**Kick-off: automated vehicle to carry parcel racks**

The national postal operator is tendering for driverless vehicles that drive under a loaded rack, lift it, carry it and set it down. Its sorting halls still move these racks by hand truck. We plan for 200 vehicles a year.

**Racks (fixed)**
- Up to 1000 kg. The centre of the load is up to 800 mm above the floor and 100 mm off the middle, any way round.
- Underside 300 mm above the floor; 1400 mm clear between the legs, both ways.
- At least 15 mm of air when driving under; legs lifted at least 25 mm, within 10 s.
- The rack keeps its heading while the vehicle turns on the spot beneath it, a quarter turn in 4 s.

**Halls**
- Indoors, dry concrete, ramps of 3%, joints with 3 mm steps. On its way to the charger the empty vehicle passes doors 950 mm wide.
- Code labels lie on the floor and under each rack.
- A goods lift leaves 370 kg for the vehicle itself.

**Driving**
- 1.8 m/s laden on the level; 0.5 m/s² laden on the ramp.
- Laden braking distance from full speed on the level: at most 2 m.
- 8 hours of mixed work between charges, at a 48 V dock.

**Safety and upkeep**
- People walk in the same aisles. ISO 3691-4 applies.
- A dead vehicle must be free to push.
- The frame must last a million lifts. The operator's own fitters change wearing parts with hand tools and a workshop hoist.

**Our means**
We have machining, sheet metal, welding, painting and assembly in house. Regular suppliers cover castings, forgings, mouldings, gears, springs, extrusions, heat treatment, plating, circuit boards and catalogue drives.

# The design

**What the rack and the hall ask**

The rack's underside at 300 mm fixes the height. I put the load face at 276 mm lowered and 336 mm raised, a stroke of 60 mm. The 1400 mm between the legs fixes the outline: 1090 x 820 mm over the bumpers, with rounded corners, sweeps a circle of 1260 mm.

Laden, the vehicle weighs 1332 kg. Pulling away on the ramp takes 1332 × (0.5 + 0.03 × 9.81) = 1058 N. Rolling resistance, taken as 2%, adds 261 N, so the drive must give about 1320 N.

**Wheels and castors that all touch the floor**

Two driven wheels at mid-length steer by their speed difference and let the body spin about its centre. Steered drive units at the ends could also move sideways. Nobody asks for that, and they need four motors instead of two.

Four castors carry the ends. On a rigid frame, a 3 mm hollow at mid-length can take the load off the drive wheels. So the chassis stands on three rockers. Each side rocker joins a drive wheel to a rear castor, and a cross rocker joins the two front castors. They are 30 mm S235 plates on 25 mm pins. A second pin with 4.5 mm of air in a rubber sleeve ends the swing at 3°, which is 275 × tan 3° = 14 mm at the wheel.

The side pivots are the rear tipping line, so they lie 275 mm behind the wheels. That leaves the wheels little weight. A coil spring presses each side rocker down with 1850 N, 247 mm ahead of the castor, and takes 0.8 of that off the pivot, which lies 120 mm ahead of it. The wheel gains 1850 × (247 − 0.8 × 120) / 395 = 707 N. At the buffer the spring reaches about 727 MPa, under half the wire's strength. Two polyurethane blocks under the cross rocker make the front castors share roll moments.

**Traction and stopping**

Each wheel has a 1 kW servo of 3.2 N m and a 16:1 planetary reducer: 3.2 × 16 × 0.94 = 48 N m rated, 96 N m peak. The ramp start needs 1320 × 0.085 / 2 = 56 N m, within the peak. Steady climbing needs 28 N m. At 3600 rpm the 170 mm wheel runs at 2 m/s. The reducer's own output bearings carry the wheel.

A stop at 1.2 m/s² needs 1332 × 1.2 = 1600 N before rolling resistance helps; the peak is 2 × 96 / 0.085 = 2260 N. Grip is the tighter limit. I estimate a friction demand of 0.43 at the lighter wheel with the load centred and 0.58 with it 100 mm off. On a twisted floor it would rise to about 0.66, which dry concrete may not give. So the safety controller must limit the vehicle to 1.8 m/s, and the drivers must brake at 0.9 m/s², which lowers the demand on the level to about 0.66 × 0.9 / 1.2 = 0.50. Both limits hold laden and empty, so they need no signal that a rack is aboard.

The tread is TPU, injected round a C45 hub. A ridge keys it sideways and twelve pegs stop it turning.

**Lifting round an open centre**

The labels above and below want a clear view through the middle, which rules out one central screw. A scissor with 400 mm arms and 80 mm of closed pin height would need about 10.5 / tan 11.5° = 52 kN from its actuator. Four Tr 36 x 6 screws on a 150 mm radius take the 10.5 kN directly.

A hollow sun gear keeps the screws in step. A 600 W servo with a 40:1 reducer gives 1.91 × 40 × 0.9 = 69 N m. At 28% thread efficiency that lifts 20 kN, at 7.5 mm/s. The lead angle is 3.3°, so the thread holds the load by itself.

With the load 100 mm off towards one screw, that screw carries about 5.9 kN and the opposite one is pulled upwards. Double-row angular-contact bearings with lock nuts take both directions. Four 25 mm rods in bushed columns take the side loads, so the screws need not.

**Keeping the rack's heading**

A four-point slewing ring between platform and top plate carries the tilting moment and leaves the centre open. Both cameras stand still on the lift's base, so no slip ring is needed. A second small servo drives the ring's 192 teeth through a pinion of 22: 1.91 × 40 × 192 / 22 × 0.88 = 587 N m. Holding the heading takes little more than the ring's friction. Turning the rack itself, 1000 kg and 1.5 m square with 375 kg m², takes 375 N m at 1 rad/s².

**Where the weight goes**

The top plate, 20 mm aluminium pocketed from below, weighs about 31 kg. In steel the same shape would weigh 91 kg and bring the vehicle from 332 to 392 kg, over the limit. Platform and lift base are 6061 too.

**Plate, sheet and machining for 200 a year**

At this number I avoid press tools and casting patterns. The chassis is laser-cut S235: a 12 mm floor with 15 mm side ribs and cheeks, tabbed into slots so that it locates itself for welding. Welding distorts it, so the lift's seat is milled 1 mm deep afterwards, and pin holes are reamed in line.

Each castor pad meets its rocker in a full butt weld, ground flush, because a slit there would sit where the rocker's thin tail bends most.

The body is mostly 2 mm sheet, laser-cut, bent and welded, with a 5 mm deck and rims. Lift base and platform are milled with their seats bored in one set-up, which holds the gear centres. Screws, nuts, columns and hubs are turned; gears are hobbed, and hardened.

Motors, reducers, castors, bearings, slewing ring, battery, scanners and controllers are bought.

**Power, eyes and leads**

A 48 V, 40 Ah battery stands in the rear bay and charges through contacts in the tail. Two braking resistors take 3.5 kW at 59 V, with or without the battery.

Safety scanners look forwards from under a hood and backwards through a slot across the tail. Bumpers and stop buttons also act on the safety controller.

Main power runs in 16 mm² cable. Each drive's leads flex between a saddle on the motor and a clamp on the rib; the three leads that follow the lift bend freely between two clamps.

**Putting it together and taking it apart**

The lift is built and levelled on the bench: the platform lies on its columns, and each nut is run up to it and screwed fast through curved slots. The chassis gets rockers, drives and electrics, then the wired shell. Lift and battery go in from above, then the covers and the plate.

For service the same way is open. Twelve screws free the plate, the covers draw off sideways, and eight bolts free the lift once its leads are unplugged and unclamped. Four M12 threads in the platform take hoisting eyes. The price is that a battery change also means removing the plate.

**Check against the brief**

None of the changes called for in this text is in the model yet: it still has the 40 Ah battery and stops at 1.2 m/s² from up to 2 m/s, and it lacks the flank sensors.

- 1000 kg, 100 mm off centre: to be tested. The drives suffice. The most loaded castor bears an estimated 450 kg, or 495 kg on a floor twisted by 3 mm, against 700 kg. The top plate, loaded at its ends, is estimated at 116 MPa, against a yield of about 240 MPa; fatigue at its sharp pocket floors must still be worked out.
- Load's centre 800 mm up: aft, it holds. Raised, 100 mm aft and in a stop at 1.2 m/s² while backing, it acts at 100 + 836 × 1.2 / 9.81 = 202 mm, short of the tipping line at 275 mm. Tipping in curves is to be tested.
- Air under the rack: met, 24 mm on level floor. Legs lifted: met, 36 mm less a few millimetres of deflection.
- Lifting time: met, 60 / 7.5 = 8 s.
- Turning between the legs: met, 1260 mm, if the vehicle stops within 70 mm of the middle. Quarter turn with heading held: about 2.7 s by calculation; to be tested.
- Doors: met, 820 mm.
- Code labels: met, both cameras look through the open centre.
- Own mass: met, 332 kg, which leaves 38 kg for the added battery capacity and the flank sensors together.
- Speed: met, 1.8 m/s, as limited for braking. Ramp start: to be tested. The peak torque suffices, but off centre on a twisted floor the friction demand could reach about 0.66 × 1320 / 1600 = 0.54, so the wheel loads on the ramp must be worked out.
- 3 mm steps: to be tested when rolling. From rest with the load centred I estimate 2170 N against 2260 N, a thin margin. With it 100 mm towards the nose, the front castors bear 9810 × 100 / 635 = 1545 N more, which adds about 0.41 × 1545 = 630 N: missed, and grip is short as well. The controller must back off and take such a step with a run-up, or the front castors must grow.
- Braking: to be tested. It takes 1.8² / (2 × 0.9) = 1.8 m where the tyres grip. With the load off centre on a twisted floor that demands a friction of about 0.50. Down the 3% ramp the same stop takes 1332 × (0.9 + 0.03 × 9.81) = 1590 N, about as much as 1.2 m/s² on the level. There the demand can again reach about 0.66, which dry concrete may not give, so laden stops must be tested on the ramp too.
- 8 hours: missed. 1920 Wh allows 240 W on average, less than steady laden driving at 1 m/s. The battery must grow before release, to a size worked out from the halls' mix of runs; at most 370 − 332 = 38 kg is left for it. Lift, castors and rear scanner hem in the rear bay, so most of the gain must come from denser cells; whether they suffice must still be checked. 48 V dock: met, by the contacts in the tail.
- Million lifts: to be tested. I estimate three million for the castor-pad welds with the load always 100 mm off.
- ISO 3691-4: missed. Neither scanner sees the middle of the flanks, which matters when turning on the spot. People walk in the same aisles, so before release each flank needs a safety-rated sensor that stops the turn; its place, and its field between a rack's legs, have to be worked out. The rest of the standard is to be tested.
- Pushing when dead: met, an outside 24 V supply and a key switch lift the wheel brakes.
- Fitters' work: to be tested. Wheels, castors, lift and battery come off with hand tools and the hoist, though lift and battery only after the plate. The pivot bushes are pressed in and must be drawn out with an inner puller, and the side pins come out only with the shell off.

design.py (build123d, millimetres) builds the pieces and their assembly, and ends with product, the parts list, where each made piece names the folder of its shop programs. Its other words: bodies: what moves as one, the first standing still; joins: how the copies of a body hold; joints: a tree, each at 0 in the pose drawn; stops: copies that meet at the end of a range; couples: gears, screws, belts and cables; rolls: how it runs on the floor; springs: their two ends; cables: drawn only; order: each copy with the way it comes from, and how far; show: about six seconds of the product at work; along: threaded on before the wire is fixed; bends: pressed aside as the other moves; carries: the load of its use; yearly: how many are made in a year; spec: the ratings, loads, sizes and flows of such a product; drives: what moves each axis; tools: tool points with their payload. Part 1 of 4:

FILE: design.py
"""Under-ride lifting AGV for 1000 kg: differential drive on three rockers, four-screw lift, turntable. The nose points to -x."""

import math
from functools import cache

from build123d import *


# ---- Skin
HALF_L, HALF_W = 530, 395
END_FLAT, END_SWEEP, CORNER_R = 95, 6, 65  # half the flat middle of an end face, the sweep beside it, the corners
SKIN_T, SKIN_FOOT = 2, 33
EDGE_BREAK = 0.3  # open cut edges are broken so much; blanks that are too large to tumble are brushed
DECK_Z, BODY_Z, LID_T, EDGE_R = 162, 248, 5, 4  # tops of deck and rim, their thickness and rounded edge
SHOULDER_X, SHOULDER_FLAT, SHOULDER_SWEEP = -447, 52, 30  # foot of the shoulder, half its flat middle, its sweep
SHOULDER_R, SHOULDER_TAIL = 30, 8  # it leans 45 degrees and rolls into the side
RIM_W, COVER_INSET = 43, 29
POCKET_W, POCKET_H, POCKET_DEEP, POCKET_T, POCKET_Y = 168, 72, 20, 1.5, 190
POCKET_Z = {-1: 103, 1: 190}  # by end: -1 is the nose
PANEL_W, PANEL_H, PANEL_T, PANEL_SCREW_X = 158, 62, 2, 73
SWITCH_HOLE = 22.3  # IEC 60947-5-1, 22 mm
STOP_AT, SELECTOR_AT, BUTTONS_AT = (40, -5), (-26, -5), [(x, 5) for x in (-50, -14, 22)]
LIGHT_X, LIGHT_Y, LIGHT_H, LENS_W = 340, 328, 10, 16  # a light runs from LIGHT_X on the side to LIGHT_Y on the end face
LIGHT_Z = {-1: 124, 1: 180}
SLOT_Y, SLOT_FRONT, SLOT_TOP = 61, -520, 212  # opening of the front scanner
HOOD_Y, HOOD_FRONT, HOOD_BACK, HOOD_Z, HOOD_LIP = 59, -519, -403, 209, 15
STATUS_W, STATUS_Z = 78, 136
EYE_W, EYE_H, EYE_Z = 92, 24, 68  # depth camera
EYE_SCREW_Y, EYE_SCREW_Z = 75, 97
DECK_SCREWS = [(x, s * 128) for x in (-506, -461) for s in (-1, 1)]
SIDE_HOLES = [(-300, 63), (-175, 185)]
BUMPER_OUT, BUMPER_H, BUMPER_END = 15, 14, 122
REAR_SLOT_Z, REAR_SLOT_H, REAR_SLOT_END = 107, 30, 45  # across the whole tail and so many degrees into each corner: 178 degrees of view
WELL_X, WELL_FLAT, WELL_END, WELL_HOLE, ROOF_T = 430, 50, 52, 86, 3  # closes that slot from the inside
RELEASE_Y, RELEASE_Z = 150, 75  # brake release and its 24 V inlet
CHARGE_W, CHARGE_H, CHARGE_Z = 90, 30, 190
CHARGE_SCREWS = [(s * 54, k * 14) for s in (-1, 1) for k in (-1, 1)]
SKIN_SCREW_Z, SKIN_SCREW_HIGH = 43, 49
SKIN_SCREW_FRONT, SKIN_SCREW_REAR, SKIN_SCREW_Y = -302, 233, 224

# ---- Top plate
PLATE_L, PLATE_W, PLATE_T, PLATE_FLAT, PLATE_HOLE = 1030, 752, 20, 90, 160
PLATE_Z, STROKE, RAISED = 256, 60, 28
PLATE_EDGE = 1
PLATE_CIRCLE = 450
PLATE_ANGLES = [0, 30, 45, 90, 135, 150, 180, 210, 225, 270, 315, 330]
PLATE_SEAT, PLATE_POCKET, SEAT_PLAY = 2, 10, 0.4
OVERRUN = 2  # from each limit switch to its hard stop
PANE_D, PANE_T, PANE_CIRCLE = 202, 4, 184  # one closes the plate's opening from below, one the floor's

# ---- Wheels
WHEEL_D, WHEEL_W, WHEEL_Y = 170, 50, 340  # WHEEL_Y: the inner face
AXLE_Z, ARCH_R = WHEEL_D / 2, 92
DISC_D, DISC_T, DISC_CIRCLE = 145, 2, 110
HUB_D, HUB_SEAT, HUB_WEB, HUB_CIRCLE, HUB_PILOT = 154, 13, 10, 52, 32
RIDGE_W, RIDGE_H, PEG_D, PEG_L, PEGS = 10, 2, 6, 6, 12  # a ridge keys the tread sideways, and pegs in it against turning

# ---- Chassis and rockers
FLOOR_Z, FLOOR_T, FLOOR_INSET = 37, 12, 5  # top of the floor plate; the shell has 3 of room all round it
SEAT, SEAT_R, FLOOR_EYE, MOTOR_BAY_W, MOTOR_BAY_Y = 1, 12, 110, 104, 108  # the lift's milled seat, the camera's hole, and the cuts in which the drive motors swing
BAY_COVER_W, BAY_COVER_L, BAY_COVER_Y, BAY_COVER_HOLES = 140, 168, 188, (124, 60)  # a sheet under each cut; the motor stays above it at the buffer
RIB_T, RIB_Z, CROSS_RIB_T, CROSS_RIB_Z, TAB, TAB_PLAY = 15, 145, 10, 110, 40, 0.5
FRONT_RIB_X, REAR_RIB_X, RIB_END, RIB_ARCH, RIB_HUMP = -268, 253, 305, 156, 220
PORT_D, PORT_Z, PORT_YS = 36, 75, (-240, -120, 0, 120, 240)  # cable ways in the cross ribs
RIB_TABS, CHEEK_TAB, CROSS_TABS, FORK_TABS = (-180, 230), 255, (-120, 120), (-65, 65)
HUMP_X, HUMP_FOOT, HORN_Z = 55, 115, 243  # a horn at the front of each rib's hump carries the clamp of the drive's leads
ROCKER_T, ROCKER_Y, ROCKER_TOP, CROSS_TOP, ROCK = 30, 320, 145, 142, 3
PIVOT_X, PIVOT_Z, PIN_D, KEEPER_R = 275, 80, 25, 18  # the side pivots lie well aft, for they are the rear tipping line; springs give the wheels their grip
BUSH_D, BUSH_FLANGE, BUSH_OVER = 28, 1.5, 0.05  # ISO 3547: a bush is so much larger than its H7 seat
FORK = ROCKER_T + 2 * BUSH_FLANGE + 1  # between the cheeks, which are welded against a gauge block
RIB_Y, CHEEK_Y = (ROCKER_Y + s * (FORK + RIB_T) / 2 for s in (-1, 1))
BUFFER_BORE, BUFFER_HOLE, BUFFER_OVER = 34, 42, 0.3  # a second pin stands in the buffer: 4.5 of travel each way gives ROCK
SIDE_BUFFER, CROSS_BUFFER = (-80, 32), (85, 15)  # from the pivot
SPRING_X, SPRING_Y, SPRING_Z, SPRING_L = 148, 366, 62, 85  # a coil spring presses each side rocker's wheel down: its place, its seat and its fitted length
SPRING_D, SPRING_WIRE, SPRING_COILS, SPRING_FREE = 42, 7.5, 7, 101.5  # 112 N/mm: 1850 N as fitted, 1110 to 2600 N over the rocker's swing
SPRING_ROD, SPRING_ROD_L, SLEEVE_D, SLEEVE_WALL, SPRING_WASHER = 12, 160, 22, 4, (14, 44, 4)  # the nut draws the washer (DIN 440) down on the sleeve, which sets the preload
PERCH_W, PERCH_T, PERCH_HOLE = 42, 12, 26
BLOCK_Y, BLOCK_L, BLOCK_H, BLOCK_SQUEEZE = 120, 50, 20, 0.3  # two polyurethane springs under the cross rocker: it takes 1200 N m of roll moment a degree
CHEEK_END, STAY_W, STAY_H, STAY_T = 145, 120, 68, 5  # with the floor, the stay makes a box that leads this moment into the front rib
CROSS_X, FRONT_CASTER_Y = -360, 235
REAR_CASTER_X, REAR_CASTER_Y = 395, 285
CASTER_H, CASTER_D, CASTER_TREAD, CASTER_TRAIL, CASTER_PITCH, CASTER_HOLE = 108, 80, 40, 25, 70, 168
PAD_L, PAD_T, PAD_LEDGE = 100, 12, 8  # a pad stands out past its rocker's tip, for the weld
PAD_GAP, PAD_BEVEL = 1, 45  # root gap and bevel of the butt weld between a pad's inner edge and its rocker, ISO 9692-1
LUG_L, LUG_BOLT, LUG_HOLE, LUG_H = 32, 22, 10.5, SKIN_SCREW_Z + SKIN_SCREW_HIGH - 2 * FLOOR_Z  # the shell's feet; each floats 2 all round on its bolt
LUG_WASHER = (6.4, 17, 3)  # DIN 7349
CARRIER_T, CARRIER_IN, CARRIER_OUT = 3, 28, 3
BEAD_T, BEAD_H, BEAD_Z = 2, 7, 21  # makes a T of the carrier's edge
REDUCER_D, REDUCER_CIRCLE, REDUCER_BACK, DRIVE_RATIO = 90, 108, 30, 16

# ---- Lift and turntable, with the heights of the lowered lift
MODULE, BACKLASH, GEAR_W, GEAR_HUB, PINION_HUB, GEAR_HUB_D = 2.5, 0.08, 22, 8, 13, 40
LIFT_TEETH, SUN_TEETH, PINION_TEETH, RING_TEETH = 40, 80, 22, 192
JACK_R = MODULE * (LIFT_TEETH + SUN_TEETH) / 2
JACK_XY = JACK_R / math.sqrt(2)
JACKS = [(a * JACK_XY, b * JACK_XY) for a, b in ((-1, -1), (1, -1), (1, 1), (-1, 1))]
LIFT_MOTOR = (JACKS[0][0] - MODULE * LIFT_TEETH, JACKS[0][1])
BASE_T = 25
BASE_Z = FLOOR_Z - SEAT + BASE_T
GEAR_Z = BASE_Z + GEAR_HUB + GEAR_W  # top of the gears, shoulder of the screws
SHAFT_D, KEY_B, KEY_H, KEY_L, KEY_SUNK, KEYWAY = 25, 8, 7, 25, 4, 15.8  # DIN 6885 A
JACK_D, JACK_LEAD, JACK_CORE, JACK_START, JACK_TOP = 36, 6, 29, 128, 244  # Tr 36 x 6, ISO 2904
NUT_MINOR, NUT_MAJOR, THREAD_TIP = 30, 37, 2
THREAD_CHAMFER = 4  # at both ends of screw and nut, to 0.5 past the root, so that the last turn leaves no feather edge
FOOT_D, FOOT_W, CAP_D, CAP_T, CAP_CIRCLE = 52, 20.6, 80, 5, 66  # bearing 3205
NUT_D, NUT_L, NUT_FLANGE, NUT_CIRCLE = 52, 66, 12, 66
NUT_HOLES, NUT_ANGLES, NUT_SWING, SLOT_DEEP = 8, (0, 90, 180, 270), 23, 7  # slots in the platform reach so many degrees each way: a nut can be screwed fast at any angle, and so at any height
GREASE_Z, GREASE_IN, GREASE_ANGLES = -42, 11, (254, 263, 97, 106)  # the port in a nut; the ports under the platform, in from their nipples in its rim
NIPPLE_DEEP, GREASE_DEEP = 8, 6.5  # their threads; the tap drills meet inside the platform
WASHER_D, WASHER_T = 42, 6
SUN_BORE, SUN_JOURNAL, SUN_W, SUN_Z = 100, 80, 10, 76  # bearing 61816
HUB_FOOT, HUB_SUNK, HUB_FLANGE, HUB_FLANGE_T, HUB_TOP, SUN_CIRCLE = 92, 3, 126, 6, 96, 110
HUB_BORE, HUB_MOUTH, STAND_CIRCLE = 46, 68, 62  # the bore widens with the floor camera's view, which is 144 across on the ground
GUARD_T, GUARD_W, GUARD_POSTS = 1.5, 322, [(a * 147, b * 152) for a in (-1, 1) for b in (-1, 1)]
GUIDES = [(a * 110, b * 200) for a, b in ((-1, -1), (1, -1), (1, 1), (-1, 1))]
ROD_D, ROD_L, ROD_SUNK, GUIDE_BUSH, COLUMN_PILOT, COLUMN_CIRCLE = 25, 124, 3, 25, 40, 64
PLATFORM_Z, PLATFORM_T, PLATFORM_R, EAR_R = 201, 20, 252, 56
NUT_NECK = JACK_TOP - PLATFORM_Z - STROKE - OVERRUN  # the upper hard stop: the screw's end washer meets this shoulder in the nut
PLATFORM_TOP = PLATFORM_Z + PLATFORM_T
TURN_R, TURN_ANGLE = MODULE * (RING_TEETH + PINION_TEETH) / 2, 22 * 360 / RING_TEETH
TURN_MOTOR = (TURN_R * math.cos(math.radians(TURN_ANGLE)), TURN_R * math.sin(math.radians(TURN_ANGLE)))
RING_CIRCLE, RING_PILOT, HOIST_CIRCLE = 380, 468, 260  # four M12 eye bolts can be screwed into the platform to hoist the vehicle
RING_DOWEL_L = 24  # half of each dowel is pressed into the ring; both run in slots of the platform, along which the ring is slid to set its mesh
ANGLE_W, ANGLE_PILOT, ANGLE_CIRCLE, ANGLE_NECK, ANGLE_BACK, ANGLE_RATIO = 76, 55, 76, 12, 112, 40  # right-angle reducer
BRIDGE_Z, BRIDGE_T, BRIDGE_IN, BRIDGE_OUT = GEAR_Z + ANGLE_NECK, 10, 56, 74
BRIDGE_FIT, BRIDGE_SLOT, BRIDGE_DEEP, BRIDGE_LEAD = 6.03, 8, 10, 0.5  # the first dowel finds a hole in the bridge, the second a slot along their line
SHROUD_T, SHROUD_Z, SHROUD_H, SHROUD_ANGLES = 1.5, 184, 68, (90, 150, 210, 270, 340)  # at the upper hard stop it still reaches 4 below the top of the covers
BASE_L, BASE_W, BASE_LUG_X, BASE_LUG_Y = 312, 482, 94, 270
INNER_BOLTS, OUTER_BOLTS = ([(a * x, b * y) for a in (-1, 1) for b in (-1, 1)] for x, y in ((135, 42), (73, 258)))  # through the platform, and beside it
BASE_BOLTS = INNER_BOLTS + OUTER_BOLTS
BASE_DOWELS, DOWEL_FIT, DOWEL_SLOT, DOWEL_DEEP = [(73, -236), (73, 236)], 8.03, 12, 13  # the first finds a hole in the base, the second a slot
LIMIT_X, LIMIT_ZS, LIMIT_SET, FLAG_X, HOME = 118, (120, 120 + STROKE), 4, 143, (155, -50)  # a switch can be set LIMIT_SET up or down
STAND_X, CAMERA_ZS = -42, (130, 205)
CLAMP_T, CLAMP_PITCH, CLAMP_WAYS = 14, 44, [(9, 10), (5, -1), (4, -11)]  # diameter and place of each lead that follows the lift
CLAMP_AT, CLAMP_POST, RIB_CLAMP = (166, -145), 70, (88, 136)  # under the platform, and on the left rib
DRIVE_CLAMP, DRIVE_CLAMP_T, DRIVE_CLAMP_PITCH, DRIVE_WAYS = (-104, 221), 20, 32, [(11, 5), (5, -7)]  # on the horn of each rib: a drive's power and encoder leads
SADDLE_Y, SADDLE_W, SADDLE_WAYS, BAND_T = 212, 12, [(11, 0), (5, -14)], 0.5  # holds both leads on the motor, just behind the power plug

# ---- Electrics
SCANNER_X, REAR_SCANNER_X, SCANNER_H, SCANNER_PITCH = 473, 480, 48, 44
CRADLE_Y, CRADLE_FRONT, CRADLE_BRIM, CRADLE_POST, GROMMET_D = 53, -515, -450, -442, 18  # the brims end, and the walls rise to carry the hood
FRONT_SCANNER_Z, REAR_SCANNER_Z = DECK_Z - SCANNER_H, 55
BATTERY_X, BATTERY_L, BATTERY_W, BATTERY_H, STRAP_X = 342, 150, 360, 195, 292
STRAP_W, STRAP_T, STRAP_PAD, STRAP_SQUEEZE = 30, 3, 4, 1
TRAY_FRONT, TRAY_BACK, TRAY_IN, TRAY_OUT, TRAY_T, POST_H = 104, 436, 246, 356, 5, 20
POST_XS, CHEEK_POST_XS = (150, 295), (221, 295)
TRAY_Z = RIB_Z + POST_H + TRAY_T
POWER_Y, POWER_IN, POWER_STEP = -316, 278, 300  # the left tray is narrow as far as POWER_STEP, where the lift's leads swing
FRONT_TRAY_XS, FRONT_TRAY_Z = (-255, -175), RIB_Z + TRAY_T  # it lies on the side ribs
RAIL_X, RAIL_L, RAIL_H, RAIL_PITCH = 336, 130, 7.5, 100  # EN 60715, 35 x 7.5
FLAT_UNITS = {  # length over the flanges, width, height, and the sockets on top: along and across
    "Converter": (130, 70, 36, 2, 2),
    "Branch fuses": (72, 60, 24, 0, 0),
    "Safety controller": (147, 92, 38, 5, 3),
    "Main controller": (170, 92, 42, 6, 2),
    "Network switch": (120, 56, 26, 4, 2),
    "Radio": (90, 50, 24, 2, 1),
    "Shell socket": (84, 30, 30, 0, 0),
}
CONVERTER, BRANCH_FUSES, CONTROLLERS = (203, -190), (137, POWER_Y), [(x, (TRAY_IN + TRAY_OUT) / 2) for x in (182, 346)]
NETWORK, RADIO, SHELL_SOCKETS = (-296, 95), (466, -62), [(-296, -30), (464, 75)]
DRIVER_X, DRIVER_Z, DRIVER_T = -170, 95, 42
DRIVER_HOLES = [(a * 70, b * 38) for a in (-1, 1) for b in (-1, 1)]
BOARD_L, BOARD_W, BOARD_T, BOARD_POST = 70, 100, 1.6, 10
BOARD_HOLES = [(a * (BOARD_L / 2 - 5), b * (BOARD_W / 2 - 5)) for a in (-1, 1) for b in (-1, 1)]
BOARDS = [(-215, s * 238) for s in (-1, 1)]
SPEAKER, SPEAKER_PITCH = (-455, -75), 53
RESISTORS, RESISTOR_PITCH = [(-195, -368, -90), (-205, 110, 0)], 170  # one for each driver: place and turn
GYRO, GYRO_PITCH = (-130, 0), 40
CLIP_H = 8  # from a wall to the middle of a clipped cable
FENDER_L, FENDER_W, FENDER_Z, FENDER_SCREWS = 200, 84, 190, [(s * 35, 203) for s in (-1, 1)]  # it clears the tyre by 4 at the end of the rocker's swing

PITCH = {3: 0.5, 4: 0.7, 5: 0.8, 6: 1, 8: 1.25, 10: 1.5, 12: 1.75}
CLEAR = {3: 3.4, 4: 4.5, 5: 5.5, 6: 6.6, 8: 9, 10: 11, 12: 13.5}
TIGHT = 0.02  # a dowel's hole is reamed so much under size
SIDES = ENDS = (-1, 1)
UP, DOWN = (Align.CENTER, Align.CENTER, Align.MIN), (Align.CENTER, Align.CENTER, Align.MAX)
CUT = Mode.SUBTRACT


# ---------------------------------------------------------------- Shared features


def tan(degrees):
    return math.tan(math.radians(degrees))


def polar(d, angles, centre=(0, 0)):
    return [(centre[0] + d / 2 * math.cos(math.radians(a)), centre[1] + d / 2 * math.sin(math.radians(a))) for a in angles]


def spaced(d, count, start=0, centre=(0, 0)):
    return polar(d, [start + k * 360 / count for k in range(count)], centre)


def grid(across, along, centre=(0, 0)):
    return [(centre[0] + a * across / 2, centre[1] + b * along / 2) for a in (-1, 1) for b in (-1, 1)]


def about(centres, points):
    return [(x + u, y + v) for x, y in centres for u, v in points]


def crosswise(points):
    """Turned by a right angle."""
    return [(-y, x) for x, y in points]


def flange_holes(name):
    length, width, *_ = FLAT_UNITS[name]
    return grid(length - 12, width - 20) if width > 60 else [(s * (length / 2 - 6), 0) for s in SIDES]


def block(x0, x1, y0, y1, z0, z1, mode=Mode.ADD):
    with Locations(((x0 + x1) / 2, (y0 + y1) / 2, (z0 + z1) / 2)):
        Box(abs(x1 - x0), abs(y1 - y0), abs(z1 - z0), mode=mode)


def rounds(d, z0, z1, points=((0, 0),), on=Plane.XY, mode=Mode.ADD):
    with Locations(*[on.location * Pos(x, y, (z0 + z1) / 2) for x, y in points]):
        Cylinder(d / 2, abs(z1 - z0), mode=mode)


def holes(d, z0, z1, points=((0, 0),), on=Plane.XY):
    rounds(d, z0, z1, points, on, CUT)


def section(points):
    """A half section (radius, z) to revolve."""
    with BuildSketch(Plane.XZ) as half:
        with BuildLine():
            Polyline(*points, close=True)
        make_face()
    return half.sketch


def blind(d, depth, places, tapped=True):
    """Blind holes into -z of each place. A tap drill goes three pitches past the thread."""
    core, past = (d - PITCH[d], 3 * PITCH[d]) if tapped else (d - 0.2, 1)
    with BuildPart() as hole:
        revolve(section([(0, 0), (d / 2, 0), (d / 2, -depth), (core / 2, -depth), (core / 2, -depth - past), (0, -depth - past - core / 2 * tan(20))]), Axis.Z)
    with Locations(*places):
        add(hole.part, mode=CUT)


def countersinks(d, z, points):
    """For ISO 10642 heads."""
    with Locations(*[(x, y, z) for x, y in points]):
        Cone(d / 2, 1.12 * d, 0.62 * d, align=DOWN, mode=CUT)


def bent(path, t, on=Plane.XY, r=None):
    """The section of a strip whose middle follows the path; the inner bend radius is r, or one thickness."""
    path, r = [Vector(p) for p in path], r or t
    lefts = [(b - a).normalized().rotate(Axis.Z, 90) * t / 2 for a, b in zip(path, path[1:])]
    shifts = [lefts[0], *((a + b) / (1 + a.normalized().dot(b.normalized())) for a, b in zip(lefts, lefts[1:])), lefts[-1]]
    with BuildSketch(on) as strip:
        with BuildLine():
            Polyline(*[p + s for p, s in zip(path, shifts)], *[p - s for p, s in zip(path, shifts)][::-1], close=True)
        make_face()
        for p, a, b in zip(path[1:], lefts, lefts[1:]):
            inward = (a + b) * math.copysign(1, a.cross(b).Z)
            fillet(strip.vertices().sort_by_distance(p + inward)[0], r)
            fillet(strip.vertices().sort_by_distance(p - inward)[0], r + t)
    return strip.sketch


def gear(teeth):
    """Involute teeth, 20 degrees; the first tooth points along +x."""
    pitch = MODULE * teeth / 2
    base, tip, root = pitch * math.cos(math.radians(20)), pitch + MODULE, pitch - 1.25 * MODULE
    involute = lambda r: math.sqrt((r / base) ** 2 - 1) - math.acos(base / r)
    half = lambda r: (math.pi * MODULE / 2 - BACKLASH) / (2 * pitch) + involute(pitch) - involute(max(r, base))
    at = lambda r, k, s: (r * math.cos(2 * math.pi * k / teeth + s * half(r)), r * math.sin(2 * math.pi * k / teeth + s * half(r)))
    low, rim = max(root, base), []
    for k in range(teeth):
        for s in (-1, 1):
            rim.append(Edge.make_three_point_arc(at(low, k, s), at(pitch, k, s), at(tip, k, s)))
            if root < base:
                rim.append(Edge.make_line(at(root, k, s), at(base, k, s)))
        rim += [Edge.make_three_point_arc(at(tip, k, -1), at(tip, k, 0), at(tip, k, 1)), Edge.make_line(at(root, k, 1), at(root, k + 1, -1))]
    return Face(Wire(rim))


# ---------------------------------------------------------------- Shell, cover and top plate


@cache
def plan(inset=0, crease=0, half_l=HALF_L, half_w=HALF_W, flat=END_FLAT):
    """The outline from above, inset from the skin; crease rounds the two folds of each end face."""
    x, y, fold = half_l - inset, half_w - inset, flat - inset * tan(END_SWEEP / 2)
    corner = x - (y - fold) * tan(END_SWEEP)
    with BuildSketch() as outline:
        Polygon((x, -fold), (x, fold), (corner, y), (-corner, y), (-x, fold), (-x, -fold), (-corner, -y), (corner, -y), align=None)
        fillet(outline.vertices().filter_by(lambda v: abs(v.Y) > fold + 1), CORNER_R - inset)
        if crease:
            fillet(outline.vertices().filter_by(lambda v: abs(v.Y) < fold + 1), crease)
    return outline.sketch


def end_face(end, y, z=0):
    """The skin's outer face at the nose (-1) or tail (1): its z points out, its y up."""
    lean = math.copysign(END_SWEEP, y) if abs(y) > END_FLAT else 0
    out = Vector(end * math.cos(math.radians(lean)), math.sin(math.radians(lean)), 0)
    return Plane((end * (HALF_L - max(abs(y) - END_FLAT, 0) * tan(END_SWEEP)), y, z), Vector(0, 0, 1).cross(out), out)


def side_face(side, x, z=0):
    return Plane((x, side * HALF_W, z), (-side, 0, 0), (0, side, 0))


def shoulder_x(y, z=DECK_Z):
    return SHOULDER_X + max(abs(y) - SHOULDER_FLAT, 0) * tan(SHOULDER_SWEEP) + z - DECK_Z


SHOULDER_ROLL = 90 - math.degrees(math.atan(tan(SHOULDER_SWEEP) / math.sqrt(2)))
SHOULDER_END = shoulder_x(HALF_W) + (SHOULDER_R * tan(SHOULDER_ROLL / 2) + SHOULDER_TAIL) * math.sqrt(2)  # the seam with the skirt, at the deck
RIM_Z = BODY_Z - LID_T
SKIN_SCREWS = [
    end_face(-1, 0, SKIN_SCREW_Z),
    *[end_face(end, s * SKIN_SCREW_Y, SKIN_SCREW_Z) for end in ENDS for s in SIDES],
    *[side_face(s, x, z) for x, z in ((SKIN_SCREW_FRONT, SKIN_SCREW_Z), (SKIN_SCREW_REAR, SKIN_SCREW_HIGH)) for s in SIDES],
]
COVER_SCREWS = [(x, s * y) for x, y in ((-150, 375), (160, 375), (394, 360), (495, 130), (-294, 130)) for s in SIDES]
CORNER = (HALF_L - (HALF_W - END_FLAT) * tan(END_SWEEP) - CORNER_R * tan(45 - END_SWEEP / 2), HALF_W - CORNER_R)  # centre of the rear right one
LUG_BOLTS = [tuple(face.offset(-SKIN_T - LUG_BOLT).origin)[:2] for face in SKIN_SCREWS]


def corner_zone(longer=0):
    """From above, what lies between the two ends of the rear right light; the ends stand square to the skin."""
    face = end_face(1, LIGHT_Y)
    tip = face.origin - face.x_dir * longer
    inner, outer = tip - face.z_dir * 60, tip + face.z_dir * 20
    with BuildSketch() as zone:
        Polygon((LIGHT_X - longer, inner.Y), (inner.X, inner.Y), (outer.X, outer.Y), (outer.X, HALF_W + 20), (LIGHT_X - longer, HALF_W + 20), align=None)
    return zone.sketch


def corner(end, side, z):
    """Turns a piece that is drawn for the rear right corner, about its middle height, to any corner."""
    return Pos(0, 0, z) * Rot(180 * (side < 0), 180 * (end < 0), 0)


def open_edges(skirt, inset):
    """The cut edges of the right skirt's outer or inner face, but for its screw holes and the seams along its top and at the tail."""
    outline = plan(inset, 2 * SKIN_T - inset).wire()
    skin = skirt.faces().filter_by(lambda face: all(outline.distance_to((v.X, v.Y, 0)) < 0.01 for v in face.vertices()))
    edges = [edge for face in skin for edge in face.edges()]
    seam = lambda p: p.Y < 0.01 or p.Z > RIM_Z - 0.01 or (p.X < -ARCH_R and p.Z > DECK_Z - LID_T - 0.01)
    return [edge for edge in edges if edges.count(edge) == 1 and not edge.is_closed and not seam(edge @ 0.5)]


def make_right_skirt(brushed=True):
    with BuildPart() as skirt:
        with BuildSketch(Plane.XY.offset(SKIN_FOOT)):
            add(plan(0, 2 * SKIN_T))
            add(plan(SKIN_T, SKIN_T), mode=CUT)
        extrude(amount=RIM_Z - SKIN_FOOT)
        block(-600, 600, -500, 0, 0, 300, CUT)
        with Locations(end_face(-1, END_FLAT + 0.4).location):  # the seam with the nose panel
            block(0, 200, 0, 300, -30, 30, CUT)
        with BuildSketch(Plane.XZ):  # the low nose, the slant of the shoulder and the wheel arch
            Polygon((-600, DECK_Z - LID_T), (SHOULDER_END, DECK_Z - LID_T), (SHOULDER_END, DECK_Z), (SHOULDER_END + 100, DECK_Z + 100), (-600, DECK_Z + 100), align=None)
            SlotCenterToCenter(2 * AXLE_Z, 2 * ARCH_R, rotation=90)
        extrude(amount=-500, mode=CUT)
        for end in ENDS:
            with BuildSketch(end_face(end, POCKET_Y, POCKET_Z[end])):
                RectangleRounded(POCKET_W, POCKET_H, 4)
            extrude(amount=-10, mode=CUT)
            extrude(corner(end, 1, LIGHT_Z[end]) * corner_zone(), LIGHT_H / 2 + 0.5, both=True, mode=CUT)
        with BuildSketch(Plane.XY.offset(REAR_SLOT_Z)):  # rear scanner
            Polygon((CORNER[0], -1), (600, -1), (600, CORNER[1]), *polar(4 * CORNER_R, [REAR_SLOT_END], CORNER), CORNER, align=None)
        extrude(amount=REAR_SLOT_H, mode=CUT)
        holes(SWITCH_HOLE, -5, 1, on=end_face(1, RELEASE_Y, RELEASE_Z))
        with BuildSketch(end_face(1, 0)):  # charging contacts
            with Locations((0, CHARGE_Z)):
                RectangleRounded(CHARGE_W, CHARGE_H, 3)
                with Locations(*CHARGE_SCREWS):
                    Circle(CLEAR[4] / 2 + 0.25)
        extrude(amount=-20, mode=CUT)
        for face in SKIN_SCREWS:
            holes(CLEAR[5] + 0.5, -5, 1, on=face)
        for x, z in SIDE_HOLES:
            holes(3.5, -5, 1, on=side_face(1, x, z))
        if brushed:
            chamfer(open_edges(skirt, 0) + open_edges(skirt, SKIN_T), EDGE_BREAK)
    return skirt.part


def make_left_skirt(brushed=True):
    with BuildPart() as skirt:
        add(mirror(make_right_skirt(brushed), Plane.XZ, mode=Mode.PRIVATE))
    return skirt.part


def make_nose_panel():
    with BuildPart() as panel:
        with BuildSketch():
            with Locations((0, SKIN_FOOT)):
                Rectangle(2 * END_FLAT, DECK_Z - LID_T - SKIN_FOOT, align=UP[1:])
            with Locations((0, STATUS_Z + 20)):
                RectangleRounded(STATUS_W, 40, 3, mode=CUT)
            with Locations((0, EYE_Z)):
                SlotOverall(EYE_W + 1, EYE_H + 1, mode=CUT)
        extrude(amount=-SKIN_T)
        holes(CLEAR[5], -SKIN_T, 0, [(s * EYE_SCREW_Y, EYE_SCREW_Z) for s in SIDES])
        holes(CLEAR[5] + 0.5, -SKIN_T, 0, [(0, SKIN_SCREW_Z)])
    return panel.part


def make_shoulder():
    up_slope = Plane((SHOULDER_X, 0, DECK_Z), (1, 0, -1), (1, 0, 1))
    depth = lambda x: (x - SHOULDER_X) / math.sqrt(2)
    half = [(depth(SHOULDER_END), HALF_W), (depth(shoulder_x(HALF_W)), HALF_W), (0, SHOULDER_FLAT)]
    foot = DECK_Z + SKIN_T * 0.72  # the square-cut lower edge stands on its inner corner
    with BuildLine() as fold:
        Polyline(*half, *[(u, -y) for u, y in half[::-1]])
        fillet(fold.vertices().filter_by(lambda v: abs(v.X - half[1][0]) < 0.1), SHOULDER_R)
        fillet(fold.vertices().filter_by(lambda v: abs(v.X) < 0.1), 2 * SKIN_T)
    face = Shell.extrude(up_slope.offset(-20) * fold.wire(), up_slope.z_dir * 400)
    zone = Pos(0, 0, foot) * Box(1200, 900, RIM_Z - foot, align=UP) - Pos(0, 0, SLOT_TOP) * Box(1200, 2 * SLOT_Y, 100, align=DOWN)
    face = Shell((face & zone).faces())
    with BuildPart() as shoulder:
        add(Solid.thicken(face, -math.copysign(SKIN_T, face.faces().sort_by(SortBy.AREA)[-1].normal_at().Z)))
    return shoulder.part


def make_deck():
    edge = [(shoulder_x(y) + 12, y) for y in (SHOULDER_FLAT, HALF_W - 30)] + [(SHOULDER_END, HALF_W - 17), (SHOULDER_END, 500), (-600, 500)]
    with BuildPart() as deck:
        extrude(plan(0, 30), -LID_T)
        fillet(deck.edges().group_by(Axis.Z)[-1], EDGE_R)
        with BuildSketch():
            Polygon(*[(x, -y) for x, y in edge[::-1]], *edge, align=None)
            with Locations((SLOT_FRONT + 100, 0)):
                RectangleRounded(200, 2 * SLOT_Y, 3, mode=CUT)
        extrude(amount=-LID_T, mode=Mode.INTERSECT)
        holes(CLEAR[4], -LID_T, 0, DECK_SCREWS)
    return deck.part


def upper_plan(inset, front, corner_r):
    """The outline of the high part of the body, inset at the sides and the tail, and by front behind the shoulder."""
    edge = [(shoulder_x(y, RIM_Z) + front, y) for y in (SHOULDER_FLAT, 500)] + [(600, 500)]
    with BuildSketch() as outline:
        add(plan(inset, 30))
        Polygon(*edge[::-1], *[(x, -y) for x, y in edge], align=None, mode=Mode.INTERSECT)
        fillet(outline.vertices().filter_by(lambda v: v.X < 0 and abs(v.Y) > END_FLAT), corner_r)
        fillet(outline.vertices().filter_by(lambda v: v.X < 0 and abs(v.Y) < END_FLAT), 10)
    return outline.sketch


def make_right_rim():
    with BuildPart() as rim:
        extrude(upper_plan(0, 0, 43), -LID_T)
        fillet(rim.edges().group_by(Axis.Z)[-1], EDGE_R)
        extrude(upper_plan(RIM_W, RIM_W, 20), -LID_T, mode=CUT)
        holes(4, -LID_T, 0, COVER_SCREWS)
        block(-600, 600, -500, 0, -10, 10, CUT)
    return rim.part


def make_left_rim():
    with BuildPart() as rim:
        add(mirror(make_right_rim(), Plane.XZ, mode=Mode.PRIVATE))
    return rim.part


def platform_plan(grow=0):
    """The platform from above: a disc, with an ear for the turn drive."""
    lean = math.degrees(math.acos((PLATFORM_R - EAR_R) / TURN_R))
    big = polar(2 * (PLATFORM_R + grow), (TURN_ANGLE + lean, TURN_ANGLE + 180, TURN_ANGLE - lean))
    small = polar(2 * (EAR_R + grow), (TURN_ANGLE - lean, TURN_ANGLE, TURN_ANGLE + lean), TURN_MOTOR)
    with BuildSketch() as outline:
        with BuildLine():
            ThreePointArc(*big)
            Line(big[2], small[0])
            ThreePointArc(*small)
            Line(small[2], big[0])
        make_face()
    return outline.sketch


def cover(side):
    """The two halves meet under the plate, and draw out sideways when the lift is up."""
    with BuildPart() as half:
        with BuildSketch():
            add(upper_plan(COVER_INSET, 6, 6))
            with Locations(*[(x, y - math.copysign(6, y)) for x, y in COVER_SCREWS if abs(y) > HALF_W - COVER_INSET]):
                SlotCenterToCenter(12, 12, rotation=90)  # ears under the side screws
            add(platform_plan(6), mode=CUT)
        extrude(amount=SKIN_T)
        holes(CLEAR[4] + 1, 0, SKIN_T, COVER_SCREWS)
        block(-600, 600, -side * 500, side * 0.25, 0, SKIN_T, CUT)
        chamfer(half.faces().sort_by(Axis.Z)[-1].outer_wire().edges(), EDGE_BREAK)
    return half.part


def make_left_cover():
    return cover(-1)


def make_right_cover():
    return cover(1)


def tray_box(length, width, high, t):
    """A pan on z = 0, given by its inside, with four flanges bent up and open corners."""
    with BuildPart() as pan:
        for on, across, along in ((Plane.XZ, length, width), (Plane.YZ, width, length)):
            a = (across + t) / 2
            extrude(bent([(-a, high), (-a, -t / 2), (a, -t / 2), (a, high)], t, on), along / 2 - t, both=True)
    return pan.part


def make_pocket():
    with BuildPart() as pocket:
        add(tray_box(POCKET_W, POCKET_H, POCKET_DEEP, POCKET_T))
        with BuildSketch():
            RectangleRounded(132, 44, 4)
        extrude(amount=-POCKET_T, mode=CUT)
        holes(4.2, -POCKET_T, 0, [(s * PANEL_SCREW_X, 0) for s in SIDES])  # clinch nuts
    return pocket.part


def panel(switches, window=None):
    with BuildPart() as plate:
        with BuildSketch():
            RectangleRounded(PANEL_W, PANEL_H, 4)
            if window:
                Rectangle(*window, mode=CUT)
        extrude(amount=PANEL_T)
        holes(CLEAR[3], 0, PANEL_T, [(s * PANEL_SCREW_X, 0) for s in SIDES])
        for d, points in switches:
            holes(d, 0, PANEL_T, points)
    return plate.part


DISPLAY_X, AERIAL_X = -16, 50
DISPLAY_SCREWS = grid(82, 26, (DISPLAY_X, 0))


def make_stop_panel():
    return panel([(SWITCH_HOLE, [STOP_AT, SELECTOR_AT])])


def make_button_panel():
    return panel([(SWITCH_HOLE, BUTTONS_AT)])


def make_display_panel():
    with BuildPart() as plate:
        add(panel([(CLEAR[3], DISPLAY_SCREWS), (12.3, [(AERIAL_X, 0)])]))
        block(DISPLAY_X - 35, DISPLAY_X + 35, -15, 15, 0, PANEL_T, CUT)
    return plate.part


LENS_SCREWS = [(LIGHT_X + 12, HALF_W - 10), tuple(end_face(1, LIGHT_Y - 2).offset(-10).origin)[:2]]
SHELF_T, STRIP_T = 3, 5


def corner_band(outer, inner, longer):
    with BuildSketch() as band:
        add(plan(outer))
        add(plan(inner), mode=CUT)
        add(corner_zone(longer), mode=Mode.INTERSECT)
    return band.sketch


def make_light_lens():
    with BuildPart() as lens:
        extrude(corner_band(SKIN_T, LENS_W, 12), LIGHT_H / 2, both=True)
        extrude(corner_band(0, SKIN_T, -2.5), LIGHT_H / 2, both=True)  # the tongue that fills the slot
        holes(CLEAR[3], -LIGHT_H, LIGHT_H, LENS_SCREWS)
    return lens.part


def make_light_shelf():
    with BuildPart() as shelf:
        extrude(corner_band(SKIN_T, LENS_W + 4, 12), SHELF_T / 2, both=True)
        holes(3, -SHELF_T, SHELF_T, LENS_SCREWS)
    return shelf.part


def make_light_strip():
    with BuildPart() as strip:
        extrude(corner_band(LENS_W, LENS_W + STRIP_T, 4), 4, both=True)
    return strip.part


HOOD_SCREWS = [(s * 30, HOOD_Z - 16) for s in SIDES]  # across and up


def make_scanner_hood():
    t, top = SKIN_T, HOOD_Z - SKIN_T / 2
    front, back, low = HOOD_FRONT + t / 2, HOOD_BACK - t / 2, HOOD_Z - HOOD_LIP
    with BuildPart() as hood:
        extrude(bent([(front, low), (front, top), (back, top), (back, HOOD_Z - 24)], t, Plane.XZ), HOOD_Y - 2 * t, both=True)
        lips = bent([(-HOOD_Y + t / 2, low), (-HOOD_Y + t / 2, top), (HOOD_Y - t / 2, top), (HOOD_Y - t / 2, low)], t, Plane.YZ.offset(HOOD_FRONT + 2 * t))
        extrude(lips, HOOD_BACK - HOOD_FRONT - 4 * t, dir=(1, 0, 0))
        holes(CLEAR[4] + 1, back - t, back + t, HOOD_SCREWS, Plane.YZ)
    return hood.part


WELL_TIP = polar(2 * (CORNER_R - SKIN_T - 1), [WELL_END], CORNER)[0]
WELL_PATH = [(WELL_TIP[0], -WELL_TIP[1]), (WELL_X, -WELL_FLAT), (WELL_X, WELL_FLAT), WELL_TIP]
ROOF_Z = REAR_SLOT_Z + REAR_SLOT_H + ROOF_T
ROOF_SCREWS = about([RADIO], crosswise(flange_holes("Radio"))) + about(SHELL_SOCKETS[1:], crosswise(flange_holes("Shell socket")))


def well_plate(t):
    back = [(x - 4, y) for x, y in WELL_PATH]
    with BuildPart() as plate:
        with BuildSketch():
            add(plan(SKIN_T, SKIN_T))
            Polygon(*back[::-1], (600, back[0][1]), (600, back[-1][1]), align=None, mode=Mode.INTERSECT)
        extrude(amount=-t)
        holes(8, -t, 0, [(LENS_SCREWS[1][0], s * LENS_SCREWS[1][1]) for s in SIDES])  # a key reaches the lights' screws
    return plate.part


def make_well_sill():
    with BuildPart() as sill:
        add(well_plate(SKIN_T))
        holes(WELL_HOLE, -SKIN_T, 0, [(REAR_SCANNER_X, 0)])
    return sill.part


def make_well_wall():
    with BuildPart() as wall:
        extrude(bent(WELL_PATH, SKIN_T), REAR_SLOT_H, dir=(0, 0, 1))
    return wall.part


def make_well_roof():
    with BuildPart() as roof:
        add(well_plate(ROOF_T))
        holes(4, -ROOF_T, 0, ROOF_SCREWS)
    return roof.part


def bead_plan():
    with BuildSketch() as band:
        add(plan(-CARRIER_OUT - BEAD_T, 30 + BEAD_T))
        add(plan(-CARRIER_OUT, 30), mode=CUT)
    return band.sketch


def make_bumper():
    """Safety edge of the tail, formed to the outline; its lips snap behind the bead of the carrier."""
    with BuildPart() as bumper:
        extrude(Pos(0, 0, SKIN_FOOT - 0.3) * plan(-BUMPER_OUT, 30), -BUMPER_H)
        fillet(bumper.edges().filter_by(Plane.XY), 6)
        extrude(plan(SKIN_T), SKIN_FOOT, mode=CUT)
        extrude(Pos(0, 0, FLOOR_Z - FLOOR_T) * plan(-CARRIER_OUT - 1, 30), -CARRIER_T, mode=CUT)
        extrude(Pos(0, 0, BEAD_Z) * bead_plan(), BEAD_H, mode=CUT)
        block(-600, BUMPER_END, -500, 500, 0, 50, CUT)
    return bumper.part


PLATE_SCREWS = polar(PLATE_CIRCLE, PLATE_ANGLES)
PANE_SCREWS = spaced(PANE_CIRCLE, 4, 45)
PLATE_POCKETS = [(a * 370, y, 190, 190) for a in ENDS for y in (-220, 0, 220)] + [(0, s * 305, 480, 70) for s in SIDES]  # centre and size


def plate_plan():
    return plan(0, 0, PLATE_L / 2, PLATE_W / 2, PLATE_FLAT)


def make_top_plate():
    with BuildPart() as plate:
        extrude(plate_plan(), PLATE_T)
        chamfer(plate.edges().filter_by(Plane.XY), PLATE_EDGE)
        holes(PLATE_HOLE, 0, PLATE_T)
        chamfer(plate.edges().group_by(Axis.Z)[-1].filter_by(lambda e: e.is_closed), PLATE_EDGE)
        holes(CLEAR[8], 0, PLATE_T, PLATE_SCREWS)
        holes(14, PLATE_T - 10, PLATE_T, PLATE_SCREWS)
        holes(RING_PILOT + SEAT_PLAY, 0, PLATE_SEAT)
        with BuildSketch():  # pockets leave ribs and a rim
            for x, y, length, width in PLATE_POCKETS:
                with Locations((x, y)):
                    RectangleRounded(length, width, 20)
        extrude(amount=PLATE_POCKET, mode=CUT)
        blind(6, 10, [Pos(*HOME, PLATE_SEAT) * Rot(180, 0, 0)])  # target of the home switch
        blind(4, 10, [Pos(x, y, PLATE_SEAT) * Rot(180, 0, 0) for x, y in PANE_SCREWS])
    return plate.part


def make_camera_pane():  # keeps hands and dirt out of the lift; black to the eye and clear to the camera's infrared
    with BuildPart() as pane:
        Cylinder(PANE_D / 2, PANE_T, align=DOWN)
        holes(CLEAR[4] + 0.5, -PANE_T, 0, PANE_SCREWS)
    return pane.part


PEG_PLACES = [Rot(0, 0, (k + 0.5) * 360 / PEGS) * Pos(HUB_D / 2 + RIDGE_H, 0, WHEEL_W / 2) * Rot(0, 90, 0) for k in range(PEGS)]


def make_tyre():
    side, hub = WHEEL_D / 2 - WHEEL_W / 2 * tan(0.6), make_wheel_hub()  # the draft is its crown
    with BuildPart() as tyre:
        revolve(section([(0, 0), (side, 0), (WHEEL_D / 2, WHEEL_W / 2), (side, WHEEL_W), (0, WHEEL_W)]), Axis.Z)
        fillet(tyre.edges().filter_by(GeomType.CIRCLE).filter_by(lambda e: e.radius < WHEEL_D / 2 - 0.1), 3)
        holes(HUB_D - 20, 0, WHEEL_W)
        add(hub, mode=CUT)
    return tyre.part


DISC_SCREWS = spaced(DISC_CIRCLE, 3)


def make_hub_disc():
    with BuildPart() as disc:
        Cylinder(DISC_D / 2, DISC_T, align=UP)
        holes(CLEAR[4], 0, DISC_T, DISC_SCREWS)
    return disc.part


# ---------------------------------------------------------------- Chassis, rockers and wheel hubs

CASTERS = [(CROSS_X, s * FRONT_CASTER_Y) for s in SIDES] + [(REAR_CASTER_X, s * REAR_CASTER_Y) for s in SIDES]
FORK_XS = [CROSS_X + s * (FORK + RIB_T) / 2 for s in (-1, 1)]
BAY_Y, BAY_FRONT, BAY_X = RIB_Y + RIB_T / 2 + 1, -100, 135  # the floor is cut back beside each wheel
CARRIER_SCREWS = [(x, s * (HALF_W - 17)) for x in (SPRING_X + 24, 400) for s in SIDES] + [tuple(end_face(1, s * y).offset(-17).origin)[:2] for y in (60, 290) for s in SIDES]
SPRINGS = [(SPRING_X, s * SPRING_Y) for s in SIDES]
BUMPER_LEAD = tuple(end_face(1, 130, 29).offset(-SKIN_T).origin)
STRAP_SCREWS = [(STRAP_X, s * (BATTERY_W / 2 + 20)) for s in SIDES]
STAND_SCREWS = grid(44, 126, (REAR_SCANNER_X - 5, 0))
BAY_COVERS = [(0, s * BAY_COVER_Y) for s in SIDES]
BAY_SCREWS = about(BAY_COVERS, grid(*BAY_COVER_HOLES))
RESISTOR_SCREWS = [point for x, y, turn in RESISTORS for point in spaced(RESISTOR_PITCH, 2, turn + 90, (x, y))]
CONVERTER_SCREWS = about([CONVERTER], crosswise(flange_holes("Converter")))
CLAMP_SCREWS = [(s * CLAMP_PITCH / 2, 0) for s in SIDES]
SEATS = [(0, 0, BASE_L + 8, 2 * BASE_LUG_Y + 8), (LIFT_MOTOR[0] + 20, LIFT_MOTOR[1], ANGLE_W + 48, 2 * BRIDGE_OUT + 16)]  # centre and size

def make_floor_plate(brushed=True):
    slots = [(x, s * RIB_Y, TAB, RIB_T) for x in RIB_TABS for s in SIDES] + [(CHEEK_TAB, s * CHEEK_Y, TAB, RIB_T) for s in SIDES]
    slots += [(x, y, CROSS_RIB_T, TAB) for x in (FRONT_RIB_X, REAR_RIB_X) for y in CROSS_TABS] + [(x, y, RIB_T, TAB) for x in FORK_XS for y in FORK_TABS]
    with BuildPart() as floor:
        with BuildSketch():
            add(plan(FLOOR_INSET))
            for s in SIDES:
                with Locations(((BAY_FRONT + BAY_X) / 2, s * (BAY_Y + 100))):
                    RectangleRounded(BAY_X - BAY_FRONT, 200, 10, mode=CUT)
                with Locations((0, s * (MOTOR_BAY_Y + 150))):
                    RectangleRounded(MOTOR_BAY_W, 300, 20, mode=CUT)  # the gearmotor dips into this cut, so that the buffer alone ends the swing
                with Locations((0, s * BAY_Y)):
                    RectangleRounded(130, 40, 8, mode=CUT)
            with Locations(*[(s * (BUMPER_LEAD[0] - 2), s * BUMPER_LEAD[1]) for s in SIDES]):
                SlotOverall(44, 12, mode=CUT)  # for the leads of the bumpers
            for x, y, length, width in slots:
                with Locations((x, y)):
                    Rectangle(length + TAB_PLAY, width + TAB_PLAY, mode=CUT)
        extrude(amount=-FLOOR_T)
        with BuildSketch():  # milled flat after welding
            for x, y, length, width in SEATS:
                with Locations((x, y)):
                    RectangleRounded(length, width, SEAT_R)
        extrude(amount=-SEAT, mode=CUT)
        for d, points in (
            (CASTER_HOLE, CASTERS),
            (FLOOR_EYE, [(0, 0)]),
            (46, JACKS),
            (11, [SPEAKER, *spaced(40, 6, 0, SPEAKER)]),
            (LUG_HOLE, LUG_BOLTS),
            (SPRING_ROD, SPRINGS),
            (10, BASE_BOLTS),
            (8 - TIGHT, BASE_DOWELS),
            (6, STRAP_SCREWS),
            (5, CARRIER_SCREWS + [(-x, -y) for x, y in CARRIER_SCREWS] + STAND_SCREWS),
            (4, grid(SPEAKER_PITCH, SPEAKER_PITCH, SPEAKER) + RESISTOR_SCREWS + CONVERTER_SCREWS + PANE_SCREWS + BAY_SCREWS),
        ):
            holes(d, -FLOOR_T, 0, points)
        if brushed:
            chamfer(floor.edges().group_by(Axis.Z)[0], EDGE_BREAK)  # the whole underside; the drilled holes are countersunk so much
    return floor.part


def make_bay_cover():
    """Keeps floor dirt off the lift's gears."""
    with BuildPart() as cover:
        with BuildSketch():
            RectangleRounded(BAY_COVER_W, BAY_COVER_L, 6)
        extrude(amount=-SKIN_T)
        holes(CLEAR[4], -SKIN_T, 0, grid(*BAY_COVER_HOLES))
    return cover.part


def tabs(xs):
    """Tabs that stand in the slots of the floor plate."""
    with Locations(*[(x, FLOOR_Z) for x in xs]):
        Rectangle(TAB, FLOOR_T - 1, align=DOWN[1:])


SIDE_PINS, CROSS_PINS = ([(x, PIVOT_Z), (x + along, PIVOT_Z + up)] for x, (along, up) in ((PIVOT_X, SIDE_BUFFER), (0, CROSS_BUFFER)))  # the pivot, and the pin in the buffer
DRIVE_CLAMP_SCREWS = [(s * DRIVE_CLAMP_PITCH / 2, 0) for s in SIDES]


def pin_holes(pins, cheek=True):
    """A cheek takes the keeper screws too."""
    holes(PIN_D, -RIB_T, RIB_T, pins)
    if cheek:
        holes(5, -RIB_T, RIB_T, about(pins, [(0, -KEEPER_R)]))


def post_holes(xs):
    blind(5, 11, [Pos(x, RIB_Z, 0) * Rot(-90, 0, 0) for x in xs])


def make_side_rib():
    front, horn = FRONT_RIB_X - CROSS_RIB_T / 2 - 10, 2 * DRIVE_CLAMP[0] + HUMP_FOOT
    hump = [(HUMP_FOOT, RIB_Z), (HUMP_X, RIB_HUMP), (horn + 18, RIB_HUMP), (horn, HORN_Z), (-HUMP_FOOT, HORN_Z), (-HUMP_FOOT, RIB_Z)]
    with BuildPart() as rib:
        with BuildSketch() as outline:
            Polygon((front, FLOOR_Z), (RIB_END, FLOOR_Z), (RIB_END, RIB_Z), *hump, (front, RIB_Z), align=None)
            fillet(outline.vertices().filter_by(lambda v: v.Y > HORN_Z - 1), 4)
            fillet(outline.vertices().filter_by(lambda v: FLOOR_Z + 1 < v.Y < RIB_HUMP + 1 and v.X < RIB_END - 1), 12)
            SlotCenterToCenter(2 * AXLE_Z, RIB_ARCH, rotation=90, mode=CUT)  # bridges the drive
            tabs(RIB_TABS)
        extrude(amount=RIB_T / 2, both=True)
        pin_holes(SIDE_PINS, cheek=False)
        holes(4, -RIB_T, RIB_T, about([(DRIVER_X, DRIVER_Z)], DRIVER_HOLES) + FENDER_SCREWS + about([DRIVE_CLAMP], crosswise(DRIVE_CLAMP_SCREWS)))
        holes(5, -RIB_T, RIB_T, about([RIB_CLAMP], crosswise(CLAMP_SCREWS)))
        post_holes(POST_XS + FRONT_TRAY_XS)
    return rib.part


def make_cross_rib():
    with BuildPart() as rib:
        with BuildSketch():
            with Locations((0, FLOOR_Z)):
                Rectangle(2 * RIB_Y - RIB_T, CROSS_RIB_Z - FLOOR_Z, align=UP[1:])
            tabs(CROSS_TABS)
        extrude(amount=CROSS_RIB_T / 2, both=True)
        holes(PORT_D, -RIB_T, RIB_T, [(y, PORT_Z) for y in PORT_YS])
    return rib.part


def make_pivot_cheek():
    x, z = SIDE_PINS[1]
    with BuildPart() as cheek:
        with BuildSketch() as outline:
            Polygon((x - 10, FLOOR_Z), (RIB_END, FLOOR_Z), (RIB_END, RIB_Z), (x - 24, RIB_Z), (x - 24, z - 30), align=None)
            fillet(outline.vertices().filter_by(lambda v: v.X < RIB_END - 1 and v.Y > FLOOR_Z + 1), 15)
            tabs([CHEEK_TAB])
        extrude(amount=RIB_T / 2, both=True)
        pin_holes(SIDE_PINS)
        post_holes(CHEEK_POST_XS)
    return cheek.part


def make_cross_cheek():
    y, z = CROSS_PINS[1]
    half = [(CHEEK_END, FLOOR_Z), (CHEEK_END, FLOOR_Z + 30), (y + 24, z + 26)]
    with BuildPart() as cheek:
        with BuildSketch() as outline:
            Polygon(*half, *[(-u, v) for u, v in half[::-1]], align=None)
            fillet(outline.vertices().filter_by(lambda v: v.Y > FLOOR_Z + 1), 15)
            tabs(FORK_TABS)
        extrude(amount=RIB_T / 2, both=True)
        pin_holes(CROSS_PINS)
    return cheek.part


def make_nose_stay():
    """A channel on the floor, between the cross rocker's rear cheek and the front rib."""
    side, top, front = (STAY_W - STAY_T) / 2, FLOOR_Z + STAY_H - STAY_T / 2, FORK_XS[1] + RIB_T / 2
    with BuildPart() as stay:
        outline = bent([(-side, FLOOR_Z), (-side, top), (side, top), (side, FLOOR_Z)], STAY_T, Plane.YZ.offset(front), 1.6 * STAY_T)
        extrude(outline, FRONT_RIB_X - CROSS_RIB_T / 2 - front, dir=(1, 0, 0))
    return stay.part


def make_skin_lug():
    """Screwed into the shell, it stands on the floor plate; the other way up, it takes one of the higher screws."""
    low = SKIN_SCREW_Z - FLOOR_Z
    with BuildPart() as lug:
        block(-LUG_H / 2, LUG_H / 2, -low, LUG_H - low, -LUG_L, 0)
        blind(5, 12, [(0, 0, 0)])
        holes(6, -LUG_H, LUG_H, [(0, -LUG_BOLT)], Plane.XZ)
    return lug.part


PAD_TOP, BELLY, BLOCK_SEAT = CASTER_H + PAD_T, 50, FLOOR_Z + BLOCK_H - BLOCK_SQUEEZE
BLOCK_SEAT_W = BLOCK_L + 8  # the seats are milled, for they set the squeeze
REDUCER_SCREWS = spaced(REDUCER_CIRCLE, 8, 22.5)


def rocker_bores(rocker, pins):
    for d, pin in zip((BUSH_D, BUFFER_HOLE), pins):
        holes(d, -ROCKER_T, ROCKER_T, [pin])
        lead_in(rocker, d, 0.8)


def lead_in(builder, d, size):
    """Chamfers both mouths of the bores of that diameter."""
    chamfer(builder.edges().filter_by(GeomType.CIRCLE).filter_by(lambda e: abs(2 * e.radius - d) < 0.01 and e.is_closed), size)


def pad_notch(tip):
    """The caster's pad is let into the rocker, whose shoulder is bevelled. The groove is welded full, against the rocker's tail as backing,
    and ground flush with the pad's underside, so that pad and tail bend as one. Fillet welds along the tail follow."""
    root = tip + PAD_LEDGE - PAD_L - PAD_GAP
    return [(root - PAD_T * tan(PAD_BEVEL), CASTER_H), (root, PAD_TOP), (tip, PAD_TOP)]


def make_side_rocker():
    tail = REAR_CASTER_X + PAD_L / 2 - PAD_LEDGE
    with BuildPart() as rocker:
        with BuildSketch() as outline:
            Polygon((0, BELLY), (PIVOT_X + 25, BELLY), *pad_notch(tail), (tail, ROCKER_TOP - 12), (tail - 30, ROCKER_TOP), (0, ROCKER_TOP), align=None)
            with Locations((0, AXLE_Z)):
                Circle(64)
            fillet(outline.vertices().filter_by(lambda v: 20 < v.X < tail - PAD_L - PAD_T), 15)
        extrude(amount=ROCKER_T / 2, both=True)
        holes(REDUCER_D, -ROCKER_T, ROCKER_T, [(0, AXLE_Z)])
        holes(CLEAR[8], -ROCKER_T, ROCKER_T, [(x, AXLE_Z + z) for x, z in REDUCER_SCREWS])
        rocker_bores(rocker, SIDE_PINS)
        lead_in(rocker, REDUCER_D, 0.8)
    return rocker.part


def make_cross_rocker():
    tip, inner, outer = FRONT_CASTER_Y + PAD_L / 2 - PAD_LEDGE, BLOCK_Y - BLOCK_SEAT_W / 2, BLOCK_Y + BLOCK_SEAT_W / 2
    half = [(inner, BELLY), (inner, BLOCK_SEAT), (outer, BLOCK_SEAT), *pad_notch(tip), (tip, CROSS_TOP - 12), (tip - PAD_L, CROSS_TOP)]
    with BuildPart() as rocker:
        with BuildSketch() as outline:
            Polygon(*half, *[(-y, z) for y, z in half[::-1]], align=None)
        extrude(amount=ROCKER_T / 2, both=True)
        rocker_bores(rocker, CROSS_PINS)
    return rocker.part


def make_spring_perch():
    """Welded to a side rocker's outer face; the spring's sleeve passes through it."""
    root = ROCKER_Y + ROCKER_T / 2 - SPRING_Y
    with BuildPart() as perch:
        with BuildSketch() as outline:
            Polygon((-PERCH_W / 2, root), (PERCH_W / 2, root), (PERCH_W / 2, PERCH_W / 2 + 2), (-PERCH_W / 2, PERCH_W / 2 + 2), align=None)
            fillet(outline.vertices().group_by(Axis.Y)[-1], 8)
        extrude(amount=PERCH_T, dir=(0, 0, -1))
        holes(PERCH_HOLE, -PERCH_T, 0)
    return perch.part


def make_wheel_spring():
    with BuildPart() as spring:
        Cylinder(SPRING_D / 2, SPRING_L, align=UP)
        holes(SPRING_D - 2 * SPRING_WIRE, 0, SPRING_L)
    return spring.part


SPRING_TOP = SPRING_Z + SPRING_L


def make_spring_sleeve():
    with BuildPart() as sleeve:
        Cylinder(SLEEVE_D / 2, SPRING_TOP - FLOOR_Z, align=UP)
        holes(SLEEVE_D - 2 * SLEEVE_WALL, 0, SPRING_TOP - FLOOR_Z)
    return sleeve.part


CASTER_SCREWS = grid(CASTER_PITCH, CASTER_PITCH)


def make_caster_pad():
    with BuildPart() as pad:
        with BuildSketch():
            RectangleRounded(PAD_L, PAD_L, 6)
        extrude(amount=PAD_T)
        holes(8, 0, PAD_T, CASTER_SCREWS)
    return pad.part


PIN_L, PIN_RUN = 64, PIN_D - 0.03


def make_pivot_pin():
    r = PIN_RUN / 2
    with BuildPart() as pin:
        revolve(section([(0, 5), (23.5, 5), (24, 4.5), (24, 0), (r - 0.5, 0), (r - 0.5, -2), (r, -2), (r, 1 - PIN_L), (r - 1, -PIN_L), (0, -PIN_L)]), Axis.Z)
        holes(CLEAR[5], 0, 5, [(KEEPER_R, 0)])
    return pin.part


WHEEL_SCREWS = spaced(HUB_CIRCLE, 6, 30)


def make_wheel_hub():
    rim, pilot, web = HUB_D / 2, HUB_PILOT / 2, HUB_SEAT + HUB_WEB
    ridge = [(rim + up, (WHEEL_W + s * RIDGE_W) / 2) for up, s in ((0, -1), (RIDGE_H, -1), (RIDGE_H, 1), (0, 1))]
    peg = revolve(section([(0, 0), (PEG_D / 2, 0), (PEG_D / 2, -PEG_L), (0, -PEG_L - PEG_D / 2 * tan(31))]), Axis.Z)
    with BuildPart() as hub:
        revolve(section([(rim - 14, 0), (rim, 0), *ridge, (rim, WHEEL_W), (45, WHEEL_W), (45, web), (pilot, web), (pilot, HUB_SEAT + 1), (pilot + 1, HUB_SEAT), (rim - 14, HUB_SEAT)]), Axis.Z)
        holes(CLEAR[8], HUB_SEAT, web, WHEEL_SCREWS)
        blind(4, 9, [(x, y, WHEEL_W) for x, y in DISC_SCREWS])
        with Locations(*PEG_PLACES):
            add(peg, mode=CUT)
    return hub.part
